We equip meter cabinets in which selective main circuit breakers are fed from a set of flat copper bars.
We need a four-pole busbar adapter: an insulated carrier that holds four breaker poles on the bars and feeds each pole from its own bar.

1. Volume: 20,000 a year. Mid-priced: cost matters, but after safety and reliable contact.
2. Bars: four, to DIN 43870, at 40 mm pitch, 12 mm high and either 5 or 10 mm thick. One product must fit both. The distance between any two bars can be 0.8 mm off.
3. Room: 65 mm in front of the bars' front faces, 20 mm behind those faces, 180 mm in height. The top bar's upper edge stays free for feed clamps.
4. Breakers: four poles, each 27 mm wide and about 112 mm high; overall width 108 ±0.5 mm. Each lower cage terminal takes an upright blade 8 x 2.66 mm, 12 mm high. The upper edge has a recess for a catch 1.2 mm high, with a ledge undercut by 28 degrees.
5. The fourth pole also needs a neutral pin for its control circuit (under 1 A): 1.5 mm round, 9 mm exposed, curved to 18 mm radius.
6. Order from the left: L1 on the top bar, then L2, L3, and N on the lowest.
7. Rating: 230/400 V, 50 Hz, 100 A, -25 to 55 °C. Fault current 25 kA, which the breaker limits to a 13 kA peak.
8. Loss: at most 3 W a pole at 100 A.
9. Insulation: 5.5 mm clearance, 6.3 mm creepage. No live part within reach of a finger once the breakers are on.
10. Loads: 20 N of breakers and cables. A 50 N outward tug at the lower end must not release it.
11. Fitting: on dead bars, by one person without tools, pushing at most 150 N. Removal with an ordinary screwdriver.
12. Breakers are changed singly, by hand, with at most 35 N on the release.
13. Mass: at most 500 g.

**Design reasoning**

**What the bars and breakers ask for**

The weight is small: 20 N of breakers and cables, about 45 mm in front of the bars, pulls the top away with 20 x 45 / 120 = 8 N. A 50 N tug at the foot is worse. It levers about the top bar and loads the lowest bar's catch with 50 x 138 / 122 = 57 N.

The hard part is electrical. Each pole must take 100 A from a bar of either thickness, at a height that varies, and hold contact during a 13 kA peak.

**Four slices instead of one box**

A single housing 108 mm wide, drawn sideways, loses 108 x tan 0.5° = 0.94 mm to draft on each face, out of a 1.5 mm wall. I slice it by pole. Each body is 25.4 mm deep and loses 0.22 mm, and a 1.6 mm cover closes it to 27 mm. All rooms open toward the cover.

Every body has a contact room at all four bar levels, so one body serves every pole: 80,000 a year from one design. The covers differ. Each leaves its own contact window open and shuts the other three.

**Hooking under the top bar**

Hooks hung over the bars would be simple, but the top bar's upper edge must stay free. So the adapter has an upward hook behind the top bar, ending 5.3 mm below that edge and overlapping the bar by 6.7 mm. The fitter tilts the foot forward, raises the hook behind the bar and swings the foot in. The tower's slanted back gives room for the tilt. Sloped lug undersides ride onto the three lower bars and set the height.

The hook is sized for 10 mm bars. Four clip-in spacers narrow it to 5.3 mm for 5 mm bars. Two product versions would avoid loose pieces, but the brief wants one product.

**Contact on the bar's lower edge**

A jaw gripping the bar's faces would have to open 5 mm further for the thick bar. Pressing up on the lower edge makes thickness irrelevant.

The conductor's own end could be the spring. At 25 mm free length, a 13 x 2.66 mm strip has a stiffness of 120,000 x 13 x 2.66³ / (4 x 25³) = 470 N/mm, so 0.8 mm of bar error would change the force by over 350 N. I separate the jobs: copper carries current, steel gives force.

Three copper fingers a pole, 3.04 mm thick, rock in the conductor's last bend. Each has a stainless coil spring of 0.8 mm wire, about 9.6 N/mm, compressed 2.8 mm: 27 N at rest. A bar presses the crown down 1.35 mm and the spring rises to 34 N. The spring stands midway between heel and crown, so each contact line gets 17 N. With bars 0.8 mm off, this stays at about 14 to 20 N.

The springs stand in pockets of a carrier, with a comb between the fingers. The four contacts push the adapter down with 4 x 51 = 204 N, which the lug undersides pass to the lower bars.

**Copper from bar to blade**

Each conductor is one strip of silvered copper ETP, 2.66 mm thick to suit the terminal. Current density is:
- run, 13 mm wide: 100 / 34.6 = 2.9 A/mm²
- leg, 11 mm wide: 3.4 A/mm²
- blade, 8 mm wide: 4.7 A/mm², or about 5.0 across the two hollows in its edges

The blade is short and clamped in the terminal. The run passes foreign bars at 6.1 mm, with a plastic wall between.

The neutral pin is soldered into a 1.6 mm hole in the leg's edge. That leaves 24.9 mm² of copper there, or 4.0 A/mm² over the hole's width. I accept this short neck.

**Latches that close only when home**

Three latches slide in the lowest lugs of the phase poles. The lowest bar rides up their ramps and pushes them down; springs return them behind it, with 2.5 mm of overlap. One long latch could not be fitted behind three separate lug walls, so each pole has its own, and a tongue keys it to the next.

The catch stands 0.7 mm behind a 10 mm bar. A clip-on spacer carries its flat top forward to 0.7 mm behind a 5 mm bar, so with either bar the latch rises only at the end of the swing.

The ramp starts 1.5 mm below the bar's nominal edge. The bar can stand 0.8 mm low. As the adapter turns about its hook, 127 mm above and 10.3 mm behind the bar's front edge, the bar also comes up to √(127² + 10.3²) - 127 = 0.4 mm lower against the latch. A ramp that started only 0.7 mm below could butt against it. The latch goes down at most 2.5 + 0.8 + 0.4 = 3.7 mm of its 4 mm.

For removal, a 4 mm screwdriver goes along the tunnel under the second foot into a 2.6 mm gap over the middle tab, and takes all three latches down 4 mm. The springs give about 3 x 9 = 27 N at full travel.

**Holding a breaker by its top edge**

A wedge-shaped retainer rocks on the front rivet. Its 1.2 mm tooth is undercut by 28 degrees to match the recess, so a pull on the breaker shuts the catch. At the full 10 degrees it lifts 11.5 x sin 10° = 2.0 mm.

The spring gives 11 N at rest and 19 N at full swing, 14 mm above the pivot. A thumb 22 mm above the pivot needs 7 to 12 N. With a spring of 39 N, a thumb less than 39 x 14 / 35 = 16 mm above the pivot would need over 35 N.

**A cap for an empty pole**

Without a breaker, the blade, the upper leg and the neutral pin would be within reach. So each pole has a cap, of one shape for all four. It rests on the blade, and a 2 mm thick tongue hooks 0.5 mm into the hollows in the blade's edges. I estimate 10 to 20 N to pull it off. Its rim stands 6 mm above the foot, to clear the raised corner that holds the neutral pin; a finger doesn't pass there.

**Materials and processes at this volume**

All housings, feet, retainers, latches, spacers, carriers and caps are injection moulded in PA6-GF30 V0, which insulates, is flame-retardant and is stiff enough for snaps. Walls are mostly 1.2 to 2 mm, with 0.5 degree draft. The body needs slides for the breaker bay and the snap windows. The feet are drawn upright, with side slides. In the cap, the core in front of the tongue is drawn first; the tongue then has room to bend, and its low hooks spring off the rest.

Conductors and fingers are stamped, tumbled and silvered. The fingers need a close die, because the cut edge is the contact face. Springs are coiled from stainless 301 and the pin is formed from brass wire.

The bought parts are three tubular rivets, DIN 7340, 3 mm. They run through plastic sleeves, with their heads sunk in counterbores.

**Building it from the open side**

1. Solder the neutral pin into its conductor. Lay each conductor in its foot and slide both into a body.
2. Load a carrier with springs and greased fingers, hold them down with tongs and slide it in at that pole's bar.
3. Add the retainer and its spring on a slave pin. Add latch and spring in the phase poles.
4. Snap on the cover. Its keys carry the foot.
5. Stack the poles in phase order and set the rivets; the front one pushes out the slave pins.
6. Clip on the seven spacers and the four caps.

**Check against the brief**

1. Volume: processes suit 20,000 a year. Cost: not costed; moulds, pieces and assembly must be priced before release.
2. Bars: met by calculation, for both thicknesses. With 0.8 mm error the crown moves 0.55 to 2.15 mm, within the finger's swing. The latch's ramp starts 1.5 mm below the lowest bar's nominal edge, and error and swing need 0.8 + 0.4 = 1.2 mm.
3. Room: met once fitted: 56.3 mm of 65 in front, 16.5 mm of 20 behind, 158 mm of 180 high, or 162 mm with the latches down. While it swings in, tilted by up to 24 degrees, the foot reaches about 110 mm in front; whether the open cabinet leaves that must be asked of the buyer. The top edge is free.
4. Breaker fit: blade met, 8 x 2.66 x 12 mm. The catch isn't shown to reach: the tooth's tip stands 112.15 mm above the foot's pips and would miss a breaker of exactly 112 mm. I need the breaker's exact height from the buyer, to set the tooth to it. The width is nominally 108 mm; its ±0.5 mm over four stacked poles is to be tested.
5. Neutral pin: met, 1.5 mm with about 9 mm exposed, curved to 18 mm radius.
6. Pole order: met, from L1 at the left on the top bar to N at the right on the lowest.
7. Rating: to be tested. I estimate 6 to 8 N of repulsion a finger at 13 kA, against 17 N, or 14 N with a bar 0.8 mm off. At about 13 x √(14 / 8) = 17 kA peak the fingers could lift, so the fault rating depends on the limiting breaker. The tests must include heating at 100 A in 55 °C, and snaps and latches at -25 °C.
8. Loss: to be tested. The longest conductor gives about 0.9 W cold; the contacts decide the rest.
9. Insulation: to be tested along every joint and with a finger probe. Blade, upper leg and pin are bare without a breaker or a cap. On live bars such a pole could give a fatal shock, so each pole keeps its cap until its breaker goes on, and caps and breakers are changed on dead bars only. The cap's hold is to be tested, and the finger probe is to be tried on capped poles too.
10. Loads: to be tested. The tug puts 19 N on each catch, about 18 MPa in its bridge, or 53 MPa if one takes it all.
11. Fitting: to be tested. I estimate 80 to 105 N, and 125 N with low bars. Of this the latches take up to 26 x tan 48° = 29 N, for 26 N of springs on a ramp of 37 degrees with 11 degrees of friction. Removal needs only the screwdriver.
12. Breaker release: to be tested, and not met low on the retainer. By calculation it takes 7 to 12 N near the retainer's top, but over 35 N if pressed less than 19 x 14 / 35 = 8 mm above the pivot. The retainer's front must be reshaped so that a thumb can press only above that. Whether so weak a spring always shuts the catch is to be tested.
13. Mass: met, 428 g of 500 g with the four caps, which weigh 23 g.

On 5 mm bars all seven spacers must be in place; without them the latches can close 5.7 mm short of home. This stays open: the adapter needs a mark or stop that shows up a missing spacer.

I accept two more trade-offs. In a recess with a square ledge the tooth would hold only an estimated 80 N. The riveted adapter cannot be repaired, so it is replaced whole with the bars dead.

design.py (build123d, millimetres) builds the pieces and their assembly, and ends with product, the parts list, where each made piece names the folder of its shop programs. Its other words: bodies: what moves as one, the first standing still; joins: how the copies of a body hold; joints: a tree, each at 0 in the pose drawn; lifted: off the floor for this move; stops: copies that meet at the end of a range; springs: their two ends; order: each copy with the way it comes from, and how far; show: about six seconds of the product at work; stands: false if it is held, hung or bolted down; mounted: what a wall, door or bench holds; set: formed after fitting; part_of: the larger machine; carries: the load of its use; yearly: how many are made in a year; spec: the ratings, loads, sizes and flows of such a product; tools: tool points with their payload. Part 1 of 2:

FILE: design.py
"""Four-pole busbar adapter for selective main circuit breakers: 100 A, 230/400 V, bars at 40 mm.

A pole runs from x = 0 to PITCH, with the breaker bay toward -y. Side profiles are lists of (y, z) or (y, z, radius).
"""
from math import cos, radians, sin, tan

from build123d import *


POLES, PITCH = 4, 27                            # breaker poles of 1.5 modules, DIN 43880
WALL, RIB, SIDE, COVER_T = 1.5, 1.2, 2, 1.6
DRAFT, PLAY, FIT, ROOT = 0.5, 0.25, 0.1, 0.6    # FIT: the play of what locates; ROOT: the radius of moulded inside corners
MID, SPLIT = PITCH / 2, PITCH - COVER_T
LEAN = (SPLIT - MID) * tan(radians(DRAFT))      # what the draft takes from a pocket at the middle of a pole

# Bar seats: 40 mm busbar system of DIN 43870, bars 12 x 5 or 12 x 10
BAR_PITCH, BAR_W, BAR_THIN, BAR_THICK, BAR_PLAY = 40, 12, 5, 10, 0.3
LEVELS = [i * BAR_PITCH for i in range(POLES)]  # the heights of a lug and its contact count from its level
HEAD = LEVELS[-1]
SEAT_Y, SEAT_TOP, LUG_Y, LUG_TOP = 12, 31, 22.3, 16
BAR_Z, LUG_BOTTOM = SEAT_TOP - BAR_W, SEAT_TOP - BAR_PITCH
THIN_Y, THICK_Y = SEAT_Y + BAR_THIN + BAR_PLAY, SEAT_Y + BAR_THICK + BAR_PLAY
RAMP_Y, RAMP_H, WAIST_Y, WAIST_Z = 17, 2.5, 20.4, (2, 7)
HEAD_Y, HEAD_CHIN, HOOK_W, HOOK_TOP = 28.5, (21.5, 112.6), 5.5, 145.7

# Bay, tower and hood
FLOOR_Y, UPPER_FLOOR_Y, CREASE_Z, BAY_R, BAY_LAND = 1.5, 0.2, 93, 2.6, 0.8
RIM_Y, UPPER_RIM_Y, RIM_TOP, RIB_PROUD = -1.5, -0.6, 108.5, 0.7
TOE_Y, DUCT_Y, DUCT_Z, EAR_TOP, COVER_EAR = -3.4, -10, 3.2, 11.2, 5
TOWER_W, TOWER_Y, TOWER_BACK, TOWER_Z, TOWER_TOP, TOWER_R = 13.5, -7.2, 1.8, 119.3, 151.2, 2.5
TOWER_SLOPE = [(SEAT_Y, 142.2), (6, 145), (1.2, 147.8)]
TOWER_PIP, PIP_W = [(1.2, 149), (-1.8, 150.4), (-2.3, 153.6), (-4, 153.6), (-4, TOWER_TOP)], 1
HOOD_X, HOOD_Y, HOOD_Z, HOOD_TOP, HOOD_BROW = 14.2, -25, 122.3, 131, (-22.4, 129.8)

# Holes and recesses in the side
PIVOT, HEAD_RIVET, FOOT_RIVET = (-1.3, 126), (24.2, 125.4), (5.2, 4.7)
RIVETS = [PIVOT, HEAD_RIVET, FOOT_RIVET]
BORE_D, LUG_HOLE, SIDE_DIMPLE, BAY_DIMPLE = 5.6, (17.5, 91.5), (13, 5.6), (2.4, 12)
SLOT_Y, SLOT_Z, SIDE_GROOVE_Y, HEAD_PANEL = (4.6, 6.6), (-1, 9), (16.5, 19.8), (13.5, 19.5, 131.5, 135)
RIVET_D, RIVET_WALL, RIVET_HEAD = 3, 0.3, 4.5                   # tubular rivet DIN 7340
RIVET_HOLE, SLEEVE_D, BORE_DEPTH, COVER_BORE = 3.6, 5.6, 1.6, 0.6
BOSS_R, BOSS_X = BORE_D / 2 + WALL, BORE_DEPTH + RIB
SNAP_X, SNAP_Z, SNAP_NOSE, PILOT_L = 15, (-4.8, -1.3), 2.5, 0.8     # the cover's hooks in the middle lugs, and its pilots
SHELF_Y, SHELF_L, SHELF_T, SHELF_LEAD = (0, 21), 6, 2, 1.1          # the neutral cover's shelf under the lowest lug

# Conductors: the blade enters the breaker's cage terminal
STRIP_T, BLADE_W, BLADE_Y, BLADE_TOP, BLADE_R = 2.66, 8, -21.5, 20, 2
DENT_X, DENT_Z, DENT_D, DENT_CONE = 5.5, 12.3, 5.8, 118         # the hollows in its edges are spotted, not coined
RUN_W, RUN_Y, LEG_Z, BEND_R, HEEL_R = 13, 3.2, 4.7, 2.2, 6
LEG_W, FLARE_Y, JOG_Y = 11, (-16.5, -14.5), (-10.6, -3)         # 3.4 A/mm2 in the leg and 2.9 in the run
ANVIL_END, STRIP_PLAY = 10.75, 0.4
BLADE_X, EDGE_X, LEG_TOP, GROOVE_Y = MID - BLADE_W / 2, MID + BLADE_W / 2, LEG_Z + STRIP_T, RUN_Y - PLAY
RUN_X, DUCT_TOP = EDGE_X - RUN_W, LEG_TOP + STRIP_PLAY

# Contacts: three fingers, each on its own spring, rock in the last bend of a conductor and press on the bar's lower edge with 17 N
FINGER_T, FINGER_PITCH, FINGER_Z, NECK_Y, TAIL_H = 3.04, 4.8, 13.8, 18.9, 2.5
FINGER_SET, FINGER_SWING = 12, 22               # degrees: on a bar; until the heel lies on the conductor
KNUCKLE = (RUN_Y + STRIP_T + BEND_R, 16.1)
CROWN = [(NECK_Y, 18.3, 0.8), (17, 20, 5), (13.7, 20.5, 2)]     # 1.35 over the bar's edge, which may stand 1 higher or lower
CONTACT_X, CONTACT_Y, LIP_Y, LIP_Z = EDGE_X - RUN_W / 2, 11.5, 19.5, LUG_TOP - WALL
FINGER_X, WINDOW_HALF = [CONTACT_X + i * FINGER_PITCH for i in (-1, 0, 1)], FINGER_PITCH + FINGER_T / 2 + PLAY
CARRIER_R, CARRIER_TOP, COMB_T = 3.2, 10.5, 1.4
CARRIER_HALF, ANVIL_TOP = FINGER_PITCH + CARRIER_R + 2 * FIT, KNUCKLE[1] + BEND_R + STRIP_T + STRIP_PLAY
CAP_X, CAP_Z, ROOF_Z = CONTACT_X + CARRIER_HALF, HOOD_TOP - WALL, HEAD + ANVIL_TOP + RIB    # the top contact's walls end in the cover's cap

# Retainer
WEDGE_END, WEDGE_BACK, CHEEK, HOLLOW_Y = HOOD_X - PLAY, -12.3, 2.2, -13.6
NOSE, BROW = (-25, 123.4), (-14.6, 152.3)
BEAD_Y, BEAD_H, TOOTH_Y, TOOTH_H, TOOTH_L = -9.7, 2.5, -12.8, 1.2, 6
TOOTH_HOOK = 28                 # degrees of undercut, as in the breaker's recess: a pull passes over the pivot and shuts the catch
HUB_R, SPIGOT_D, SPIGOT_L, RETAINER_SWING = 2.8, 3.4, 2, 10
TOWER_FLOOR, PAD_Z = 121.9, (145.5, 148.5)                      # where its two stops meet the tower

# Latch and spacers
LATCH_Y, LATCH_BACK, LATCH_TOP = LUG_Y + FIT, 27.6, 15.4
CATCH_X, CATCH_H, CATCH_PLAY, LATCH_TRAVEL, LATCH_SILL = 18.4, 2.5, 0.7, 4, 8.5
CATCH_LEAD = 1.5                                # the ramp starts this far below the bar, which may stand 0.8 low and swings in 0.4 lower
CATCH_Y, CATCH_TOP = SEAT_Y + BAR_THICK + CATCH_PLAY, BAR_Z + CATCH_H
SADDLE_Y, SADDLE_Z, SADDLE_TOP, SADDLE_STEP = (18.7, 20.55), 15, 17.5, 11           # where the latch's spacer sits and hooks
SADDLE_BARB = 0.5                               # on that spacer's long arm
TONGUE_L, TONGUE_PLAY = 15, 0.03                # the draft widens this play to 0.1 a side
TAB_Y, TAB_GAP, TAB_T = 15, 2.6, 2              # the gap takes a screwdriver 0.8 x 4, ISO 2380, that lies in the foot's tunnel
SOCKET_Y, SOCKET_Z, LEDGE_Y, LEDGE_Z = 26.8, 128.2, 25, 130.8
SPACER_TOP, POST_W, ARM_T, BARB = 144, 3, 1, 0.7
SPACER_NOSE = [(THIN_Y + 3, HEAD + LUG_TOP), (THIN_Y, 143.2), (THIN_Y, 143.6), (THIN_Y + 1, SPACER_TOP)]    # the bar can tilt under it

# Foot
FOOT_Y, FOOT_BACK, FOOT_H, FOOT_WALL = -44.3, -13, 8, 1.3
TUNNEL_W, TUNNEL_EAVE, TUNNEL_APEX, TUNNEL_STEP = 14, 3.5, 8.7, -30
LEG_LEFT, LEG_RIGHT = MID - TUNNEL_W / 2 - FOOT_WALL, MID + TUNNEL_W / 2 + FOOT_WALL
HUMP_W, HUMP_BACK, HUMP_TOP = 9, -34, 10
FOOT_HOLE, FOOT_HOLE_D, FOOT_WINDOW = (-33, 4.9), 3.2, (-17.6, -14.5, 1.2, 4.2)
FOOT_GROOVES, FOOT_SLOT_W, FOOT_SLOT_BACK, RECESS_Y = [(-22.8, -20.8), (-18.2, -16.6)], 3.3, -36.5, -39
FOOT_PIPS, FOOT_PIP_D = [(8.6, -25), (12, -31.5), (18.4, -25)], 1.6
TURRET = [(FOOT_Y - 1, FOOT_H), (0, FOOT_H), (0, 10.5), (-37.5, 10.5), (-38.2, 13.5), (-41, 13.5)]
TURRET_BACK, FOOT_NICK = -38, 3
TENON_END, TENON_TIP, DUCT_LIP = 0.4, (2.2, 3.3), 1.4
KEY_Y, KEY_W, KEY_Z = (-34.5, -19), 4, (1.4, 3.1)

# Cap for a pole without a breaker: its rim clears the turret, and its hooks lie in the hollows of the blade's edges
GUARD_Y, GUARD_RIM, GUARD_TOP, GUARD_TIP = (-43, -4), 14, 26, 9.2
GUARD_SUNK, GUARD_HOOK = 0.35, 0.5

PIN_D, PIN_X, PIN_LEAN, PIN_BOW_R, PIN_BOW = 1.5, 23, 30, 18, 30
PIN_Y, PIN_LAP, PIN_RUN, PIN_RISE, PIN_R = -12.5, 3, 22, 2.2, 2.25
PIN_HOLE, PIN_NECK = 1.6, 1                                             # it is soldered into a hole in the leg's edge
PIN_START = (PIN_X - PIN_R - PIN_LAP, PIN_Y, LEG_Z + STRIP_T / 2)

# Springs
SPRING_Z, RIDGE = WALL + LEAN, 1.1
LATCH_AT, RETAINER_AT = (12.2, 18.7), (10.1, 140)
CONTACT_SPRING = dict(wire=0.8, outer=4.4, active_coils=8, free_length=14, fitted_length=11.2)
LATCH_SPRING = dict(wire=0.45, outer=3.6, active_coils=9, free_length=13.8, fitted_length=10.8)
RETAINER_SPRING = dict(wire=0.8, outer=5.5, active_coils=11, free_length=17.5, fitted_length=14)
LATCH_ROOM, RETAINER_ROOM = (s["outer"] / 2 + PLAY for s in (LATCH_SPRING, RETAINER_SPRING))
POCKET_Z = FINGER_Z - CONTACT_SPRING["fitted_length"]


def outline(*corners):
    """A polygon; a third number rounds its corner."""
    with BuildSketch() as shape:
        Polygon(*[c[:2] for c in corners], align=None)
        for u, v, radius in (c for c in corners if len(c) == 3):
            fillet(shape.vertices().sort_by_distance((u, v, 0))[0], radius)
    return shape.sketch


def span(u0, u1, v0, v1, *radius):
    return outline((u0, v0, *radius), (u1, v0, *radius), (u1, v1, *radius), (u0, v1, *radius))


def discs(d, *centres):
    with BuildSketch() as shape:
        with Locations(*centres):
            Circle(d / 2)
    return shape.sketch


def drafted(plane, depth, sketches):
    """Prisms that have their full size on the plane and narrow by the draft."""
    way = plane.z_dir * depth
    prisms = [Solid.extrude(plane * face, way) for sketch in sketches for face in sketch.faces()]
    return [p.draft(p.faces() - p.faces().filter_by(plane), Plane(plane.origin, z_dir=way), DRAFT) for p in prisms]


def sideways(x0, x1, *sketches):
    return drafted(Plane.YZ.offset(x0), x1 - x0, sketches)


def upright(z0, z1, *sketches):
    return drafted(Plane.XY.offset(z0), z1 - z0, sketches)


def back_profile():
    """The back of a pole from its foot to its head: three bar seats between lugs with a lead-in underneath."""
    corners = [(LUG_Y, 0), (LUG_Y, LUG_TOP, 1), (SEAT_Y, LUG_TOP, ROOT)]
    low, high = WAIST_Z
    lug = [(SEAT_Y, LUG_BOTTOM), (RAMP_Y, LUG_BOTTOM), (LUG_Y, LUG_BOTTOM + RAMP_H, 1.5), (LUG_Y, low - 0.7), (WAIST_Y, low),
           (WAIST_Y, high), (LUG_Y, high + 0.7), (LUG_Y, LUG_TOP, 1.5), (SEAT_Y, LUG_TOP, ROOT)]
    for level in LEVELS[1:-1]:
        corners += [(y, z + level, *r) for y, z, *r in lug]
    return corners + [(SEAT_Y, HEAD + LUG_BOTTOM), (RAMP_Y, HEAD + LUG_BOTTOM), (*HEAD_CHIN, 4), (HEAD_Y, HOOD_Z, 3)]


def body_envelope():
    # Pads stiffen the lug where the latch pulls and the duct's floor where the foot bears
    pads = [*sideways(SPLIT, BOSS_X, span(LIP_Y - 1, LUG_Y - PLAY, LIP_Z, LUG_TOP + RIB, ROOT)),
            *sideways(SPLIT, SIDE / 2, outline((DUCT_Y, DUCT_LIP), (TOE_Y, 0), (0, 0), (0, LEG_Z), (DUCT_Y, LEG_Z)))]
    return sideways(SPLIT, 0, outline(
        (TOE_Y, 0), *back_profile(), (HEAD_Y, HOOK_TOP, 0.8), (THICK_Y + 1, HOOK_TOP, 1), (THICK_Y, HEAD + LUG_TOP, 1), (SEAT_Y, HEAD + LUG_TOP, 1),
        *TOWER_SLOPE, *TOWER_PIP, (TOWER_Y, TOWER_TOP, TOWER_R), (TOWER_Y, TOWER_Z), (UPPER_RIM_Y, TOWER_Z), (UPPER_RIM_Y, RIM_TOP + 1),
        (RIM_Y, RIM_TOP), (RIM_Y, EAR_TOP, ROOT), (DUCT_Y, EAR_TOP, 2), (DUCT_Y, DUCT_Z), (TOE_Y, DUCT_Z, ROOT)))[0] + pads


def bay():
    """The trough for the breaker: its floor ramps forward at the top and sweeps into the ledge at the foot."""
    ledge, top, cove = DUCT_TOP + WALL, TOWER_Z - BAY_LAND, FLOOR_Y + 0.05
    front, flare = FOOT_Y, (FLOOR_Y - FOOT_Y) * tan(radians(2 * DRAFT))
    with BuildPart() as trough:
        extrude(outline((COVER_T - flare, front), (SPLIT, front), (SPLIT, RIM_Y + PLAY), (SPLIT - BAY_LAND, RIM_Y + PLAY),
                        (SPLIT - BAY_LAND - 0.1, cove, BAY_R), (COVER_T, cove, BAY_R)), TOWER_TOP, dir=(0, 0, 1))
        extrude(Plane.YZ * outline((front, ledge - flare), (FLOOR_Y, ledge, HEEL_R - PLAY - WALL), (FLOOR_Y, CREASE_Z), (UPPER_FLOOR_Y, RIM_TOP),
                                   (UPPER_FLOOR_Y, top), (front, top + flare)), SPLIT, dir=(1, 0, 0), mode=Mode.INTERSECT)
        extrude(Plane.XZ.offset(-FLOOR_Y) * discs(1.2, BAY_DIMPLE), FLOOR_Y - front)
    return trough.part


def side_slots(play=0):
    return [span(SLOT_Y[0] + play, SLOT_Y[1] - play, z + SLOT_Z[0] + play, z + SLOT_Z[1] - play, ROOT) for z in LEVELS[1:-1]]


def side_recesses():
    """Counterbores, slots, a groove and a shallow panel in the closed side."""
    return [*sideways(0, BORE_DEPTH, discs(BORE_D, *RIVETS, LUG_HOLE)), *sideways(0, 0.3, span(*HEAD_PANEL, ROOT)),
            *sideways(0, SIDE / 2, *side_slots(), discs(5, SIDE_DIMPLE), span(*SIDE_GROOVE_Y, -1, BAR_Z))]


def snap_windows():
    # For the cover's hooks; they lead into cores that hold nothing live
    window = span(SNAP_X - SNAP_NOSE - PLAY, SNAP_X + FIT, SNAP_Z[0] - PLAY, SNAP_Z[1] + PLAY)
    return drafted(Plane.XZ.offset(-LUG_Y), WALL + 1, [Pos(0, z) * window for z in LEVELS[1:-1]])


def body_rooms():
    # Duct, conductor groove, contact rooms, cored lugs and tower, all open to the cover
    back, inner, sill, front = LUG_Y - WALL, SEAT_Y - WALL, LUG_BOTTOM + WALL, TOWER_Y + WALL
    duct, ridge = DUCT_Z - FIT, TOWER_SLOPE[1][1]
    with BuildSketch() as rooms:
        add(outline((DUCT_Y - 1, duct), (TOE_Y + WALL, duct), (TOE_Y + WALL, WALL, ROOT), (inner, WALL), (inner, BAR_PITCH, ROOT),
                    (GROOVE_Y, BAR_PITCH), (GROOVE_Y, DUCT_TOP, HEEL_R - PLAY), (DUCT_Y - 1, DUCT_TOP)))
        with Locations([(0, z) for z in LEVELS]):
            add(span(RUN_Y + STRIP_T, back, WALL, LIP_Z))
        with Locations([(0, z) for z in LEVELS[1:-1]]):
            add(span(GROOVE_Y, inner, WALL, BAR_PITCH, ROOT))
            add(span(WAIST_Y - WALL, back, 0, WAIST_Z[1] + WALL), mode=Mode.SUBTRACT)
            add(outline((SEAT_Y, sill, ROOT), (RAMP_Y, sill), (back, sill + 2, ROOT), (back, 0, ROOT), (SEAT_Y, 0, ROOT)))
        add(span(GROOVE_Y, inner, HEAD + WALL, HEAD + ANVIL_TOP))
        add(outline((GROOVE_Y, ROOF_Z), (KNUCKLE[0], ROOF_Z, ROOT), (GROOVE_Y, ridge + PLAY, ROOT)))
        add(outline((SEAT_Y, HEAD + sill, ROOT), (RAMP_Y, HEAD + sill), (HEAD_CHIN[0] - 1, HEAD_CHIN[1] + WALL),
                    (HEAD_Y - 3.5, HEAD, ROOT), (SEAT_Y, HEAD, ROOT)))
        add(span(LUG_Y, SOCKET_Y, SOCKET_Z, HEAD + LIP_Z))
        add(outline((front, TOWER_FLOOR), (TOWER_BACK, TOWER_FLOOR), (TOWER_BACK, ridge), (front + 2.5, TOWER_TOP - WALL),
                    (front, TOWER_TOP - WALL, TOWER_R - WALL)))
        # What stays: the rivet's sleeve, the ledges for spacer and foot, the ridges of the spring seats
        y, z = FOOT_RIVET
        add([discs(SLEEVE_D, FOOT_RIVET), span(y - SLEEVE_D / 2, y + SLEEVE_D / 2, 0, z), span(LEDGE_Y, HEAD_Y, LEDGE_Z, LEDGE_Z + RIB),
             span(TENON_END + PLAY, y, TENON_TIP[1] + FIT, LEG_Z)], mode=Mode.SUBTRACT)
        with Locations([(CONTACT_Y + s * (CARRIER_R + PLAY + RIDGE / 2), z + WALL) for z in LEVELS for s in (-1, 1) if z or s > 0]):
            Rectangle(RIDGE, 2, mode=Mode.SUBTRACT)
        with Locations([(TOWER_BACK, RETAINER_AT[1] + s * (RETAINER_ROOM + RIDGE / 2)) for s in (-1, 1)]):
            Rectangle(2, RIDGE, mode=Mode.SUBTRACT)
    return rooms.sketch


def make_body():
    (spring_x, spring_z), sky, groove = RETAINER_AT, TOWER_TOP + 5, KNUCKLE[0] + 1
    (latch_x, latch_y), notch = LATCH_AT, HEAD + LUG_TOP
    with BuildPart() as cored:      # the rooms, less the bosses and the ribs that carrier and springs lie on
        add(sideways(SPLIT, SIDE, body_rooms()))
        add(sideways(0, BOSS_X, discs(2 * BOSS_R, FOOT_RIVET, HEAD_RIVET), span(TOWER_Y, TOWER_BACK, TOWER_Z, PIVOT[1] + BOSS_R),
                     span(CONTACT_Y, LUG_Y, LUG_HOLE[1] - BOSS_R, LUG_HOLE[1] + BOSS_R)), mode=Mode.SUBTRACT)
        add(sideways(0, CONTACT_X - CARRIER_HALF, *[span(CONTACT_Y - RIB / 2, CONTACT_Y + RIB / 2, z + 1, z + LUG_TOP) for z in LEVELS]), mode=Mode.SUBTRACT)
        add(sideways(0, latch_x - LATCH_ROOM, span(latch_y - RIB / 2, latch_y + RIB / 2, 1, LATCH_SILL - 1)), mode=Mode.SUBTRACT)
        add(sideways(0, spring_x - RETAINER_ROOM, span(TOWER_Y, TOWER_BACK, spring_z - RIB / 2, spring_z + RIB / 2)), mode=Mode.SUBTRACT)
    # Cuts from the open side, each with the x where it ends: room for hood and cap; what leaves the top hook and the pip
    steps = [(TOWER_W, outline((HOOD_Y, TOWER_Z), (TOWER_BACK, TOWER_Z), (TOWER_BACK, ROOF_Z), (RAMP_Y, ROOF_Z), (RAMP_Y, sky), (HOOD_Y, sky))),
             (HOOK_W, span(LIP_Y, HEAD_Y + 1, notch, sky)), (PIP_W, span(TOWER_Y, 0, TOWER_TOP, sky))]
    # For the conductor, its bent end, the fingers and the cover's cap
    steps += [(RUN_X - PLAY, span(GROOVE_Y, RUN_Y + STRIP_T + STRIP_PLAY, SEAT_TOP, CAP_Z)),
              *[(RUN_X - PLAY, span(groove, ANVIL_END + STRIP_PLAY, z + LUG_TOP + 1, z + ANVIL_TOP)) for z in LEVELS],
              *[(CONTACT_X - WINDOW_HALF, span(groove, LIP_Y, z + FINGER_Z, z + BAR_Z + PLAY)) for z in LEVELS],
              (CAP_X, outline((0, CAP_Z), (groove, CAP_Z), (groove, notch), (RAMP_Y, notch), (RAMP_Y, sky), (0, sky)))]
    # For latch, spacer, the retainer's arm and its spring; the core of the top hook
    steps += [(CATCH_X - PLAY, span(RAMP_Y, LUG_Y + 1, LATCH_SILL, BAR_Z)), (CATCH_X - FIT, span(LUG_Y, SOCKET_Y, SOCKET_Z, sky)),
              (BOSS_X, span(TOWER_Y - 1, PIVOT[0], TOWER_FLOOR, PIVOT[1] + BOSS_R + 0.5)),
              (spring_x - RETAINER_ROOM, span(TOWER_Y - 1, PIVOT[0], spring_z - RETAINER_ROOM, spring_z + RETAINER_ROOM + 1.8)),
              (SIDE, span(THICK_Y + 1 + RIB, HEAD_Y - RIB, notch, HOOK_TOP - WALL))]
    with BuildPart() as body:
        add(body_envelope())
        add([bay(), cored.part, *side_recesses(), *snap_windows()], mode=Mode.SUBTRACT)
        for x, sketch in steps:
            add(sideways(SPLIT, x, sketch), mode=Mode.SUBTRACT)
        add(sideways(SPLIT, 0, discs(RIVET_HOLE, *RIVETS)), mode=Mode.SUBTRACT)
    return body.part


def hood_room():
    back, (brow_y, brow_z) = PIVOT[0] - SLEEVE_D / 2 - PLAY, HOOD_BROW
    return sideways(HOOD_X, SPLIT, outline((HOOD_Y + 2, HOOD_Z + WALL, ROOT), (back, HOOD_Z + WALL, ROOT),
                                           (back, CAP_Z - PLAY, ROOT), (brow_y + 1, brow_z - WALL, ROOT)))


def keys(play, end):
    return sideways(SPLIT, end, *[span(y - play, y + KEY_W + play, KEY_Z[0] - play, KEY_Z[1] + play, ROOT) for y in KEY_Y])


def cap_room():
    return sideways(TOWER_W, CAP_X, span(TOWER_BACK - PLAY, RAMP_Y, CAP_Z, ROOF_Z + PLAY))


def snap_reliefs():
    # Behind each hook's barb, out through the plate's edge
    return sideways(PITCH, SNAP_X, *[span(LUG_Y - WALL - PLAY, HEAD_Y, z + SNAP_Z[0] - PLAY, z + SNAP_Z[1] + PLAY) for z in LEVELS[1:-1]])


def snap_hooks():
    back, tip = LUG_Y - WALL - PLAY, SNAP_X - SNAP_NOSE
    front, barb = back - RIB, back + BARB + FIT
    with BuildPart() as hooks:
        add(sideways(SPLIT, tip, *[span(front, barb, z + SNAP_Z[0], z + SNAP_Z[1]) for z in LEVELS[1:-1]]))
        extrude(outline((tip, back - FIT), (SNAP_X - 0.5, barb), (tip, barb)), HEAD, dir=(0, 0, 1), mode=Mode.SUBTRACT)
    return hooks.part


def cover_ribs(level):
    # They keep carrier, fingers and conductor in place, and shut the three windows that this pole doesn't use
    inner, shut, sill = SEAT_Y - WALL, CONTACT_X - WINDOW_HALF + PLAY, LUG_BOTTOM + WALL + FIT / 2
    ribs = sideways(SPLIT, EDGE_X + PLAY, *[span(RUN_Y, RUN_Y + WALL, z - 2, z + WALL + 2) for z in LEVELS[1:]])
    ribs += sideways(SPLIT, CAP_X, span(inner, SEAT_Y + PLAY, level + 2, level + LUG_TOP))
    for z in LEVELS:
        end = CONTACT_X + WINDOW_HALF if z == level else shut
        ribs += sideways(SPLIT, end, span(inner, LIP_Y - PLAY if z else RAMP_Y, z + LIP_Z, z + LUG_TOP))
        if z != level:
            ribs += sideways(CAP_X if z == HEAD else SPLIT, end, span(inner, SEAT_Y - FIT, z + LIP_Z + PLAY, z + BAR_Z))
    if level:       # two walls of the latch spring's shaft
        shaft = LATCH_AT[1] - LATCH_ROOM
        ribs += sideways(SPLIT, shut, span(shaft - WALL, shaft, WALL + RIDGE + PLAY, LUG_TOP - PLAY))
        ribs += sideways(SPLIT, LATCH_AT[0] + LATCH_ROOM, span(shaft - WALL, SADDLE_Y[0] - PLAY, WALL + RIDGE + PLAY, LEG_Z))
    # A spigot in each lug but the lowest locates the cover and carries the open end of the springs' floor
    spigot = span(SEAT_Y + FIT, RAMP_Y, sill, -FIT / 2, ROOT) - span(SEAT_Y + FIT + RIB, LUG_Y, sill + RIB, -RIB, ROOT)
    return ribs + sideways(SPLIT, SPLIT - KEY_W, *[Pos(0, z) * spigot for z in LEVELS[1:]])


def cover_shelf():
    # The lowest lug has no spigot: this lifts the floor of the neutral contact's springs with its lead-in and carries its open end
    tip = SPLIT - SHELF_L
    with BuildPart() as shelf:
        add(sideways(SPLIT, PITCH, span(*SHELF_Y, -SHELF_T, WALL)))
        add(sideways(SPLIT, tip, span(*SHELF_Y, -SHELF_T, -FIT / 2)))
        extrude(Plane.XZ * outline((tip, 0), (tip, -SHELF_LEAD), (tip + SHELF_L / 2, 0)), LUG_Y, dir=(0, 1, 0), mode=Mode.SUBTRACT)
    return shelf.part


def make_cover(level):
    """For the pole whose contact lies at this level; the neutral one is the end plate."""
    inner, rib_y, upper_y, back = SEAT_Y - WALL, RIM_Y - RIB_PROUD, UPPER_RIM_Y - RIB_PROUD, TOWER_BACK - PLAY
    lid_z, deck, strip, notch = CAP_Z + PLAY, HOOD_TOP - WALL / 2, FOOT_H - 0.1, HEAD + LUG_TOP
    nose, cap_top = FOOT_Y if level else TURRET_BACK + FIT, ROOF_Z + PLAY + RIB
    with BuildPart() as cover:
        extrude(Plane.YZ.offset(SPLIT) * outline(
            (nose, 0), *back_profile(), (HEAD_Y, notch, 1), (inner, notch), (inner, deck), (upper_y, deck), (upper_y, RIM_TOP + 1), (rib_y, RIM_TOP),
            (rib_y, EAR_TOP + 1, 3), (FOOT_BACK, FOOT_H + 1.5), (FOOT_BACK - 0.5, EAR_TOP, 0.8), (FOOT_BACK - COVER_EAR, EAR_TOP, 1.5),
            (FOOT_BACK - COVER_EAR - 1, strip), (nose, strip)), COVER_T, dir=(1, 0, 0))
        add(sideways(HOOD_X, PITCH, outline((HOOD_Y, HOOD_Z, 1), (0, HOOD_Z), (back, deck), (back, HOOD_TOP), (*HOOD_BROW, 1))))
        add(sideways(SPLIT, HOOD_X, span(upper_y, back, TOWER_Z + PLAY, deck)))
        add(hood_room(), mode=Mode.SUBTRACT)
        # Lid on the tower; a cap that laps the top contact's walls by 5.7, for creepage; deck and wall beside it
        add(sideways(TOWER_W, TOWER_W + WALL, outline((TOWER_Y + PLAY, lid_z), (back, lid_z), (inner, ROOF_Z), (back, TOWER_SLOPE[2][1] - 2 * PLAY),
                                                      (TOWER_PIP[-1][0], TOWER_TOP - PLAY), (TOWER_Y + PLAY, TOWER_TOP - PLAY, TOWER_R))))
        add(sideways(TOWER_W, CAP_X + RIB, outline((back - RIB, lid_z), (SEAT_Y, lid_z), TOWER_SLOPE[0], (SEAT_Y - 1, cap_top), (back - RIB, cap_top, RIB))))
        add(cap_room(), mode=Mode.SUBTRACT)
        extrude(Plane.XZ * outline((CAP_X, lid_z), (PITCH, lid_z - 0.1), (PITCH, lid_z + 1), (CAP_X, lid_z + 1.1)), inner, dir=(0, 1, 0))
        add(sideways(CAP_X, PITCH, span(inner - PLAY, SEAT_Y, lid_z, notch + PLAY)))
        add(sideways(SPLIT, CAP_X, span(inner, SEAT_Y + PLAY, lid_z - FIT, notch)))       # inside the plate, the wall drafts toward the core
        add([*cover_ribs(level), snap_hooks(), *keys(0, SPLIT - 2 * WALL)])        # two keys carry the foot
        add(snap_reliefs(), mode=Mode.SUBTRACT)
        if level:       # pilots in the next body's slots and lug hole
            add(sideways(PITCH, PITCH + PILOT_L, *side_slots(FIT), discs(BORE_D - FIT, LUG_HOLE)))
        else:
            add(cover_shelf())
        add(sideways(TOWER_W, PITCH, discs(RIVET_HOLE, *RIVETS)), mode=Mode.SUBTRACT)
        add(sideways(PITCH, PITCH - COVER_BORE, discs(BORE_D, *RIVETS)), mode=Mode.SUBTRACT)
    return cover.part


def make_cover_l1():
    return make_cover(LEVELS[3])


def make_cover_l2():
    return make_cover(LEVELS[2])


def make_cover_l3():
    return make_cover(LEVELS[1])


def make_cover_n():
    return make_cover(LEVELS[0])


def thumb_hollow():
    """Deep at the nose and shallow at the brow, between two cheeks of even width."""
    with BuildPart() as hollow:
        for z in (TOWER_Z, BROW[1]):
            face_y = NOSE[0] + (BROW[0] - NOSE[0]) * (z - NOSE[1]) / (BROW[1] - NOSE[1])
            depth = 1.15 * (HOLLOW_Y - face_y)
            with BuildSketch(Plane.XY.offset(z)):
                with Locations((HOOD_X / 2, HOLLOW_Y - depth)):
                    add(scale(discs(2, (0, 0)), (HOOD_X / 2 - PLAY - CHEEK, depth, 1), mode=Mode.PRIVATE))
        loft(ruled=True)
    return hollow.part


def make_retainer():
    """Rocks on the front rivet, between its heel on the tower's floor and its pad on the tower's front."""
    (y, z), parting = PIVOT, RETAINER_AT[0]
    heel_y, heel_z, sole, hub_x = TOWER_Y - PLAY, HOOD_Z - TOOTH_H - 0.15, TOWER_FLOOR + 0.15, BOSS_X + PLAY
    wedge = outline((*NOSE, 0.8), (WEDGE_BACK, heel_z + TOOTH_H), (heel_y, heel_z), (heel_y, NOSE[1]), (WEDGE_BACK, NOSE[1], 0.8),
                    (WEDGE_BACK, BROW[1] - BEAD_H), (BEAD_Y, BROW[1] - BEAD_H, 1.2), (BEAD_Y, BROW[1], 1.2), (*BROW, 1.2))
    hook = TOOTH_H * tan(radians(TOOTH_HOOK))
    tooth = outline((TOOTH_Y + hook, heel_z), (TOOTH_Y - hook, heel_z + 2 * TOOTH_H), (TOOTH_Y - TOOTH_L, NOSE[1]), (TOOTH_Y - WALL, heel_z))
    with BuildSketch() as arm:      # with its eye and the pad
        add(outline((heel_y, heel_z), (heel_y, sole), (TOWER_Y + WALL, sole), (y, z - HUB_R), (y, z + HUB_R), (TOOTH_Y, z + HUB_R),
                    (TOOTH_Y, NOSE[1]), (WEDGE_BACK, heel_z + TOOTH_H)))
        add([discs(2 * HUB_R, PIVOT), span(TOWER_Y - CHEEK, TOWER_Y + LEAN, *PAD_Z).rotate(Axis((y, z, 0), (0, 0, 1)), RETAINER_SWING)])
    with BuildPart() as retainer:
        for sketch, ends in ((wedge, (PLAY, WEDGE_END)), (tooth, (PLAY + RIB, WEDGE_END - RIB)), (arm.sketch, (hub_x, WEDGE_END))):
            for x in ends:
                add(sideways(parting, x, sketch))
        for x, front in ((hub_x, WEDGE_BACK + 1), (WEDGE_END, WEDGE_BACK - 3)):       # cores
            add(sideways(x, parting, span(front, y - HUB_R - PLAY, z - HUB_R + WALL, z + HUB_R - WALL, ROOT)), mode=Mode.SUBTRACT)
        extrude(Plane.YZ * discs(RIVET_D + 0.2, PIVOT), WEDGE_END, mode=Mode.SUBTRACT)
        extrude(Plane.XZ.offset(-TOOTH_Y) * discs(SPIGOT_D, RETAINER_AT), TOOTH_Y - WEDGE_BACK - SPIGOT_L)      # for the spring
        add(thumb_hollow(), mode=Mode.SUBTRACT)
    return retainer.part


def tunnel():
    """The V tunnel under the foot; it steps down and in toward the back."""
    left, right = MID - TUNNEL_W / 2, MID + TUNNEL_W / 2
    with BuildPart() as room:
        add(upright(0, HUMP_TOP, span(left, right, FOOT_Y - 1, HUMP_BACK - FOOT_WALL)))
        add(upright(0, FOOT_H - FOOT_WALL, span(left, right, FOOT_Y, TUNNEL_STEP), span(left + 1, right - 1, FOOT_Y, BLADE_Y - WALL)))
        add(upright(0, DUCT_Z, span(left + 1, right - 1, FOOT_Y, DUCT_Y)))
        eave = 2 * TUNNEL_EAVE - TUNNEL_APEX
        extrude(Plane.XZ * outline((MID - TUNNEL_W, eave), (MID + TUNNEL_W, eave), (MID, TUNNEL_APEX, 1.5)), 1 - FOOT_Y, mode=Mode.INTERSECT)
    return room.part


def strip_edges(play=0):
    """The conductor's left and right edges from above, as (x, y): behind the blade it widens, and in the duct it steps over to the run."""
    left, right, wide, (start, end) = BLADE_X - play, EDGE_X + play, BLADE_X + LEG_W + play, JOG_Y
    return ([(left, BLADE_Y - play), (left, start - play), (RUN_X - play, start - play + BLADE_X - RUN_X), (RUN_X - play, SEAT_Y)],
            [(right, BLADE_Y - play), (right, FLARE_Y[0] - play), (wide, FLARE_Y[1] - play), (wide, end + play - LEG_W + BLADE_W), (right, end + play), (right, SEAT_Y)])


def strip_plan(play=0):
    left, right = strip_edges(play)
    return outline(*right, *reversed(left))


def foot_pockets(neutral):
    """Sunk from above: the conductor's trough, the slots and the recess at the front, a nick at the left, and the neutral pin's groove."""
    slots = [(FOOT_WALL, FOOT_WALL + FOOT_SLOT_W)] + ([] if neutral else [(LEG_RIGHT, SPLIT - FOOT_WALL)])
    pockets = [*upright(FOOT_H, LEG_Z - FIT, strip_plan(PLAY)),
               *upright(FOOT_H, FOOT_WALL, *[span(*x, FOOT_Y + FOOT_WALL, FOOT_SLOT_BACK, ROOT) for x in slots]),
               *upright(FOOT_H, FOOT_H - FOOT_WALL, span(MID + HUMP_W / 2, MID + TUNNEL_W / 2, RECESS_Y, TUNNEL_STEP)),
               *upright(FOOT_H, FOOT_H - 0.4, span(-1, FOOT_NICK, *FOOT_GROOVES[0]))]
    if neutral:
        half, front = PIN_D / 2 + PLAY, PIN_Y - PIN_RUN - 2 * PIN_R
        pockets += upright(TURRET[-1][1], PIN_START[2] - PIN_D / 2 - FIT, outline(
            (EDGE_X, PIN_Y - half), (PIN_X - half, PIN_Y - half, PIN_R - half), (PIN_X - half, front - half), (PIN_X + half, front - half),
            (PIN_X + half, PIN_Y + half, PIN_R + half), (EDGE_X, PIN_Y + half)))
    return pockets


def foot_holes():
    """Left, a hole and a window; right, the slots for the cover's keys."""
    return sideways(0, SIDE, discs(FOOT_HOLE_D, FOOT_HOLE), span(*FOOT_WINDOW)), keys(FIT, SPLIT - WALL)


def tenon():
    # Fills the body's duct, hooks behind its toe and ends under a ledge; it carries the trough's floor on, for 8 of creepage
    hook, low, top = TOE_Y + WALL + 2 * FIT, WALL + PLAY, DUCT_TOP - FIT
    with BuildPart() as block:
        add(sideways(SPLIT, 0, outline((FOOT_BACK, DUCT_Z), (hook, DUCT_Z), (hook, low), (TENON_TIP[0], low), TENON_TIP,
                                       (TENON_END, TENON_TIP[1]), (TENON_END - PLAY, top), (FOOT_BACK, top))))
        add(upright(top, 0, span(BOSS_X + FIT, SPLIT - FIT, FOOT_Y, SEAT_Y)), mode=Mode.INTERSECT)
    return block.part


def make_foot(neutral=False):
    front, knee, back = HUMP_BACK - FOOT_WALL, TUNNEL_STEP + FOOT_WALL, FOOT_BACK - FOOT_WALL
    with BuildPart() as foot:
        add(upright(FOOT_H, 0, span(0, SPLIT, FOOT_Y, FOOT_BACK)))
        add(upright(FOOT_H, DUCT_Z, span(0, SPLIT, FOOT_Y, DUCT_Y - FIT)))
        add(tenon())
        with BuildSketch(Plane.XZ.offset(-HUMP_BACK)):
            with Locations((MID, FOOT_H)):
                Trapezoid(HUMP_W, HUMP_TOP - FOOT_H, 65, align=(Align.CENTER, Align.MIN))
        extrude(amount=HUMP_BACK - FOOT_Y)
        add(upright(FOOT_H, FOOT_H + FOOT_PIP_D / 2, discs(FOOT_PIP_D, *FOOT_PIPS)))
        if neutral:
            add(upright(FOOT_H, 0, span(LEG_RIGHT, PITCH, FOOT_Y, TURRET_BACK)))
            with BuildPart():
                add(upright(FOOT_H, BLADE_TOP, span(LEG_RIGHT - FOOT_WALL, PITCH, FOOT_Y, knee)))
                extrude(Plane.YZ * outline(*TURRET), PITCH, mode=Mode.INTERSECT)
            add(upright(0, FOOT_H, span(LEG_RIGHT, PITCH - FOOT_WALL, FOOT_Y + FOOT_WALL, TURRET[-1][0] - PLAY)), mode=Mode.SUBTRACT)     # its core
        # Legs cored from below, less deeply under the pin
        for outer, inner, step, top in ((FOOT_WALL, LEG_LEFT, 1, FOOT_H - FOOT_WALL),
                                        (SPLIT - FOOT_WALL, LEG_RIGHT, -1, FOOT_H / 2 if neutral else FOOT_H - FOOT_WALL)):
            add(upright(0, top, outline((outer, front), (inner, front), (inner, knee), (inner + step, knee), (inner, back), (outer, back))), mode=Mode.SUBTRACT)
        grooves = upright(0, FOOT_H, *[span(-1, 0.5, *y) for y in FOOT_GROOVES])
        for cutter in (grooves, tunnel(), foot_pockets(neutral), *foot_holes()):
            add(cutter, mode=Mode.SUBTRACT)
    return foot.part


def make_neutral_foot():
    return make_foot(neutral=True)


def make_latch():
    """Straddles the back wall of the lowest lug; its tongue lies in the next latch. A screwdriver levers the middle tab down and opens all three."""
    (leg_y, leg_back), leg_z, bridge = SADDLE_Y, WALL + LATCH_TRAVEL + PLAY, LATCH_SILL + LATCH_TRAVEL
    y0, y1, z0, z1 = LATCH_Y + RIB, LATCH_BACK - RIB, WALL, LATCH_TOP - WALL
    plate, sole = y1 - PLAY, -TAB_GAP - TAB_T
    with BuildPart() as latch:
        add(sideways(CATCH_X, 0, outline((LATCH_Y, PLAY), (LATCH_BACK, PLAY, 1), (LATCH_BACK, LATCH_TOP, 1), (LATCH_Y, LATCH_TOP))))
        add(sideways(0, CATCH_X - WALL, span(y0, y1, z0, z1, ROOT)), mode=Mode.SUBTRACT)
        # Catch with a lead-in and one face, for 10 mm bars, and the saddle for its spacer
        add(sideways(CATCH_X, SPLIT - PLAY, outline(
            (LATCH_Y, PLAY), (plate, PLAY), (plate, z1), (HEAD_Y, LATCH_TOP), (HEAD_Y, BAR_Z - CATCH_LEAD), (CATCH_Y + 0.5, CATCH_TOP), (CATCH_Y, CATCH_TOP),
            (CATCH_Y, SADDLE_Z), (leg_back, SADDLE_Z), (leg_back, SADDLE_TOP, ROOT), (leg_y, SADDLE_TOP, ROOT), (leg_y, SADDLE_STEP),
            (leg_y + BARB, SADDLE_STEP - PLAY), (leg_y + BARB, leg_z), (leg_back, leg_z), (leg_back, bridge), (LATCH_Y, bridge))))
        add(sideways(SPLIT - PLAY, CATCH_X + WALL, span(CATCH_Y + SIDE, HEAD_Y - SIDE, LUG_TOP, BAR_Z - RIB, ROOT)), mode=Mode.SUBTRACT)
        # Inner leg, spring ear, tongue, and the tab under the lug with a lead-in for the blade
        add(sideways(CATCH_X, LATCH_AT[0] + LATCH_ROOM, span(leg_y, leg_back, leg_z, LIP_Z - LEAN)))
        add(sideways(CATCH_X, LATCH_AT[0] - LATCH_SPRING["outer"] / 2,
                     span(leg_y - LATCH_SPRING["outer"] / 2, leg_back, SPRING_Z + LATCH_SPRING["fitted_length"] - LEAN / 2, LIP_Z - LEAN)))
        add(sideways(CATCH_X, PITCH + TONGUE_L, span(y0 + TONGUE_PLAY, y1 - TONGUE_PLAY, z0 + TONGUE_PLAY, z1 - TONGUE_PLAY, ROOT)))
        add(sideways(CATCH_X, PITCH - CATCH_X, outline((LATCH_Y, 1), (LATCH_Y, -TAB_GAP, ROOT), (RAMP_Y, -TAB_GAP), (TAB_Y, sole + 1), (TAB_Y, sole),
                                                       (LATCH_Y + TAB_T, sole, TAB_T), (LATCH_Y + TAB_T, 1))))
    return latch.part


def make_latch_spacer():
    # Carries the catch's top on, without a step, to the back of a 5 mm bar, so the latch rises only at home; pulled off for 10 mm bars
    front, arm, post = CATCH_Y - BAR_THICK + BAR_THIN, SADDLE_Y[0], SADDLE_Y[1] + FIT / 2
    crotch, catch, tip = BAR_Z - PLAY, SADDLE_STEP, SADDLE_STEP - SIDE
    with BuildPart() as spacer:
        add(sideways(CATCH_X, SPLIT - PLAY, outline(
            (front, tip), (arm - FIT, tip), (arm + SADDLE_BARB, catch - BARB), (arm + SADDLE_BARB, catch - PLAY), (arm, catch),
            (arm, crotch, ROOT), (post, crotch, ROOT), (post, SADDLE_Z), (CATCH_Y, SADDLE_Z), (CATCH_Y, CATCH_TOP), (front, CATCH_TOP))))
    return spacer.part


def make_spacer():
    # Clips into the head and narrows the top hook for 5 mm bars; for 10 mm bars its arm is pinched and it is pulled out
    right, tip, catch = SPLIT - 0.1, SOCKET_Z + 0.4, LEDGE_Z - 0.2
    post, arm, barb, crotch = right - POST_W, CATCH_X + ARM_T, CATCH_X - FIT - BARB, HOOK_TOP - WALL
    parting = Plane.XZ.offset(-LUG_Y - FIT)
    with BuildPart() as spacer:
        add(drafted(parting, LUG_Y + 2 * FIT - SOCKET_Y, [outline(
            (post, tip), (right, tip), (right, HOOK_TOP), (CATCH_X, HOOK_TOP, 1.5), (CATCH_X, catch), (barb, catch), (barb, catch - 0.4),
            (CATCH_X, tip), (arm, tip), (arm, crotch, 1), (post, crotch, 1))]))
        add(drafted(parting, LUG_Y + FIT - THIN_Y, [span(post, right, HEAD + LUG_TOP, SPACER_TOP)]))
        extrude(Plane.YZ * outline((SEAT_Y, HEAD + LUG_TOP), *SPACER_NOSE, (SEAT_Y, SPACER_TOP)), PITCH, dir=(1, 0, 0), mode=Mode.SUBTRACT)
    return spacer.part


def make_conductor(level):
    """Blade, leg, run and the bent end in which the fingers rock, from one strip."""
    t, top = STRIP_T, level + KNUCKLE[1] + BEND_R
    with BuildPart() as conductor:
        extrude(Plane.YZ * outline(
            (BLADE_Y, BLADE_TOP), (BLADE_Y, LEG_Z, BEND_R + t), (RUN_Y + t, LEG_Z, HEEL_R + t), (RUN_Y + t, top, BEND_R), (ANVIL_END, top),
            (ANVIL_END, top + t), (RUN_Y, top + t, BEND_R + t), (RUN_Y, LEG_TOP, HEEL_R), (BLADE_Y + t, LEG_TOP, BEND_R),
            (BLADE_Y + t, BLADE_TOP)), PITCH, dir=(1, 0, 0))
        extrude(strip_plan(), TOWER_TOP, dir=(0, 0, 1), mode=Mode.INTERSECT)
        fillet(conductor.edges().filter_by(Axis.Y).sort_by(Axis.Y)[:2], BLADE_R)
        with Locations([Location((MID + side * DENT_X, BLADE_Y, DENT_Z), (-90, 0, 0)) for side in (-1, 1)]):
            Cone(DENT_D / 2, 0, DENT_D / 2 / tan(radians(DENT_CONE / 2)), align=(Align.CENTER, Align.CENTER, Align.MIN), mode=Mode.SUBTRACT)
        if not level:
            extrude(Plane.YZ.offset(PIN_START[0]) * discs(PIN_HOLE, PIN_START[1:]), PIN_LAP, mode=Mode.SUBTRACT)
    return conductor.part


def make_conductor_l1():
    return make_conductor(LEVELS[3])


def make_conductor_l2():
    return make_conductor(LEVELS[2])


def make_conductor_l3():
    return make_conductor(LEVELS[1])


def make_conductor_n():
    return make_conductor(LEVELS[0])


def finger_profile():
    # Knuckle, a belly that rolls on the middle of its spring, a tail that stops under the lug's lip, and the crown with its lead-in
    relief, top, tail = tan(radians(FINGER_SWING)), KNUCKLE[1] + BEND_R, LIP_Z - 1.5 * LEAN
    heel, belly_r = KNUCKLE[0] - BEND_R * tan(radians(45 + FINGER_SWING / 2)), KNUCKLE[1] - FINGER_Z
    belly, arch, end = CONTACT_Y + belly_r * tan(radians(FINGER_SWING / 2)), CONTACT_Y + CARRIER_R + 1, LUG_Y - WALL - STRIP_PLAY
    return [(heel + (top - FINGER_Z) * relief, FINGER_Z, 0.8), (belly, FINGER_Z, belly_r), (arch, FINGER_Z + (arch - belly) * relief + PLAY, 1),
            (arch + WALL, tail - TAIL_H, 1.5), (end, tail - TAIL_H, 1.5), (end, tail, 0.4), (NECK_Y, tail, 0.4), *CROWN, (SEAT_Y - FIT, top, 1), (heel, top, BEND_R)]


def spring_pockets():
    bores = discs(CONTACT_SPRING["outer"] + PLAY + FIT, *[(x, CONTACT_Y) for x in FINGER_X])
    return upright(LUG_TOP, POCKET_Z, bores, span(FINGER_X[0], FINGER_X[-1], CONTACT_Y - 1, CONTACT_Y + 1))


def make_contact_carrier():
    # A pocket for each spring and a comb between the fingers; it is loaded on the bench and slid into the body
    with BuildSketch() as block:
        with Locations((CONTACT_X, CONTACT_Y)):
            SlotCenterToCenter(2 * FINGER_PITCH, 2 * CARRIER_R)
    with BuildSketch() as comb:
        with Locations([(x + FINGER_PITCH / 2, CONTACT_Y) for x in FINGER_X[:-1]]):
            Rectangle(COMB_T, 2 * CARRIER_R)
    with BuildPart() as carrier:
        add([*upright(CARRIER_TOP, WALL, block.sketch), *upright(CARRIER_TOP, LUG_TOP, comb.sketch)])
        add(spring_pockets(), mode=Mode.SUBTRACT)
        split(bisect_by=Plane((SPLIT, 0, WALL)).rotated((0, DRAFT, 0)))     # it stands flat on the drafted floor
    return carrier.part


def make_contact_finger():
    with BuildPart() as finger:
        extrude(Plane.YZ * outline(*finger_profile()), FINGER_T, dir=(1, 0, 0))
    return finger.part


def make_neutral_pin():
    x, y, z = PIN_START
    lean = Vector(0, sin(radians(PIN_LEAN)), cos(radians(PIN_LEAN)))
    setback, front = PIN_R * tan(radians(PIN_LEAN / 2)), y - PIN_RUN - 2 * PIN_R
    knee = Vector(PIN_X, front, z + PIN_R + PIN_RISE + setback)
    root = knee + lean * (setback + PIN_NECK)
    chord = lean.rotate(Axis.X, -PIN_BOW / 2) * 2 * PIN_BOW_R * sin(radians(PIN_BOW / 2))
    with BuildPart() as pin:
        with BuildLine():
            FilletPolyline(PIN_START, (PIN_X, y, z), (PIN_X, front, z), knee, root, radius=PIN_R)
            TangentArc(root, root + chord, tangent=lean)
        with BuildSketch(Plane(PIN_START, z_dir=(1, 0, 0))):
            Circle(PIN_D / 2)
        sweep()
    return pin.part


def make_blade_cap():
    """A hood with a stop on the blade, a wall behind it and a hooked tongue in front; it covers the neutral pin too."""
    (front, back), half, rear = GUARD_Y, DENT_X + DENT_D / 2 + PLAY, BLADE_Y + STRIP_T
    left, right, root = MID - half, MID + half, GUARD_TOP + WALL / 2
    hook = GUARD_SUNK + GUARD_HOOK
    with BuildPart() as cap:
        add(upright(GUARD_RIM, GUARD_TOP + WALL, span(PLAY, PITCH - PLAY, front, back, WALL)))
        add(upright(GUARD_RIM, GUARD_TOP, span(PLAY + RIB, PITCH - PLAY - RIB, front + RIB, back - RIB, ROOT)), mode=Mode.SUBTRACT)
        add(upright(root, GUARD_TIP, span(left, right, BLADE_Y - SIDE, BLADE_Y)))
        add(upright(root, DENT_Z, span(left, right, rear, rear + WALL)))
        add(upright(root, BLADE_TOP, span(BLADE_X, EDGE_X, rear - STRIP_T / 2, rear + RIB)))
        with Locations([Location((MID + side * DENT_X, BLADE_Y - GUARD_SUNK, DENT_Z), (-90, 0, 0)) for side in (-1, 1)]):
            Cone(DENT_D / 2, DENT_D / 2 - hook * tan(radians(DENT_CONE / 2)), hook, align=(Align.CENTER, Align.CENTER, Align.MIN))
    return cap.part


def make_spring(spring):
    with BuildPart() as coil:
        with BuildSketch():
            Circle(spring["outer"] / 2)
            Circle(spring["outer"] / 2 - spring["wire"], mode=Mode.SUBTRACT)
        extrude(amount=spring["fitted_length"])
    return coil.part


def make_contact_spring():
    return make_spring(CONTACT_SPRING)


def make_latch_spring():
    return make_spring(LATCH_SPRING)


def make_retainer_spring():
    return make_spring(RETAINER_SPRING)


def make_rivet():
    grip = POLES * PITCH - BORE_DEPTH - COVER_BORE
    with BuildPart() as rivet:
        with Locations((0, 0, grip / 2)):
            Cylinder(RIVET_D / 2, grip)
        with Locations((0, 0, -RIVET_WALL / 2), (0, 0, grip + RIVET_WALL / 2)):
            Cylinder(RIVET_HEAD / 2, RIVET_WALL)
        Hole(RIVET_D / 2 - RIVET_WALL)
    return rivet.part

POLE_X = [i * PITCH for i in range(POLES)]
BASE = TAB_GAP + TAB_T                                                  # the latches' tabs hang this far below the poles
CONTACTS = [(x, BASE + z) for x, z in zip(POLE_X, reversed(LEVELS))]    # L1 takes the top bar and N the lowest
FINGERS = [(x + finger_x, z) for x, z in CONTACTS for finger_x in FINGER_X]

if __name__ == "__main__":
    body, retainer, foot, latch, rivet = make_body(), make_retainer(), make_foot(), make_latch(), make_rivet()
    spacer, latch_spacer, carrier, finger = make_spacer(), make_latch_spacer(), make_contact_carrier(), make_contact_finger()
    contact_spring, latch_spring, retainer_spring = make_contact_spring(), make_latch_spring(), make_retainer_spring()
    blade_cap = make_blade_cap()
    assembly = Compound(children=[
        *[Pos(x, 0, BASE) * body for x in POLE_X],  # Body
        Pos(POLE_X[0], 0, BASE) * make_cover_l1(),  # Cover L1-1
        Pos(POLE_X[1], 0, BASE) * make_cover_l2(),  # Cover L2-1
        Pos(POLE_X[2], 0, BASE) * make_cover_l3(),  # Cover L3-1
        Pos(POLE_X[3], 0, BASE) * make_cover_n(),  # Cover N-1
        *[Pos(x, 0, BASE) * retainer for x in POLE_X],  # Retainer
        *[Pos(x, 0, BASE) * foot for x in POLE_X[:-1]],  # Foot
        Pos(POLE_X[3], 0, BASE) * make_neutral_foot(),  # Neutral foot-1
        *[Pos(x, 0, BASE) * latch for x in POLE_X[:-1]],  # Latch
        *[Pos(x, 0, BASE) * spacer for x in POLE_X],  # Spacer
        *[Pos(x, 0, BASE) * latch_spacer for x in POLE_X[:-1]],  # Latch spacer
        Pos(POLE_X[0], 0, BASE) * make_conductor_l1(),  # Conductor L1-1
        Pos(POLE_X[1], 0, BASE) * make_conductor_l2(),  # Conductor L2-1
        Pos(POLE_X[2], 0, BASE) * make_conductor_l3(),  # Conductor L3-1
        Pos(POLE_X[3], 0, BASE) * make_conductor_n(),  # Conductor N-1
        Pos(POLE_X[3], 0, BASE) * make_neutral_pin(),  # Neutral pin-1
        *[Pos(x, 0, z) * carrier for x, z in CONTACTS],  # Contact carrier
        *[Pos(x - FINGER_T / 2, 0, z) * finger for x, z in FINGERS],  # Contact finger
        *[Pos(x, CONTACT_Y, z + POCKET_Z) * contact_spring for x, z in FINGERS],  # Contact spring
        *[Pos(x, 0, BASE) * Pos(*LATCH_AT, SPRING_Z) * latch_spring for x in POLE_X[:-1]],  # Latch spring
        *[Location((x + RETAINER_AT[0], WEDGE_BACK, BASE + RETAINER_AT[1]), (-90, 0, 0)) * retainer_spring for x in POLE_X],  # Retainer spring
        *[Location((BORE_DEPTH, y, BASE + z), (0, 90, 0)) * rivet for y, z in RIVETS],  # Rivet
        *[Pos(x, 0, BASE) * blade_cap for x in POLE_X],  # Blade cap
    ])

PHASES = dict(enumerate(("L1", "L2", "L3", "N"), 1))
LATCHED = range(1, POLES)
FINGER_POLE = {k + 1: k // len(FINGER_X) + 1 for k in range(len(FINGERS))}
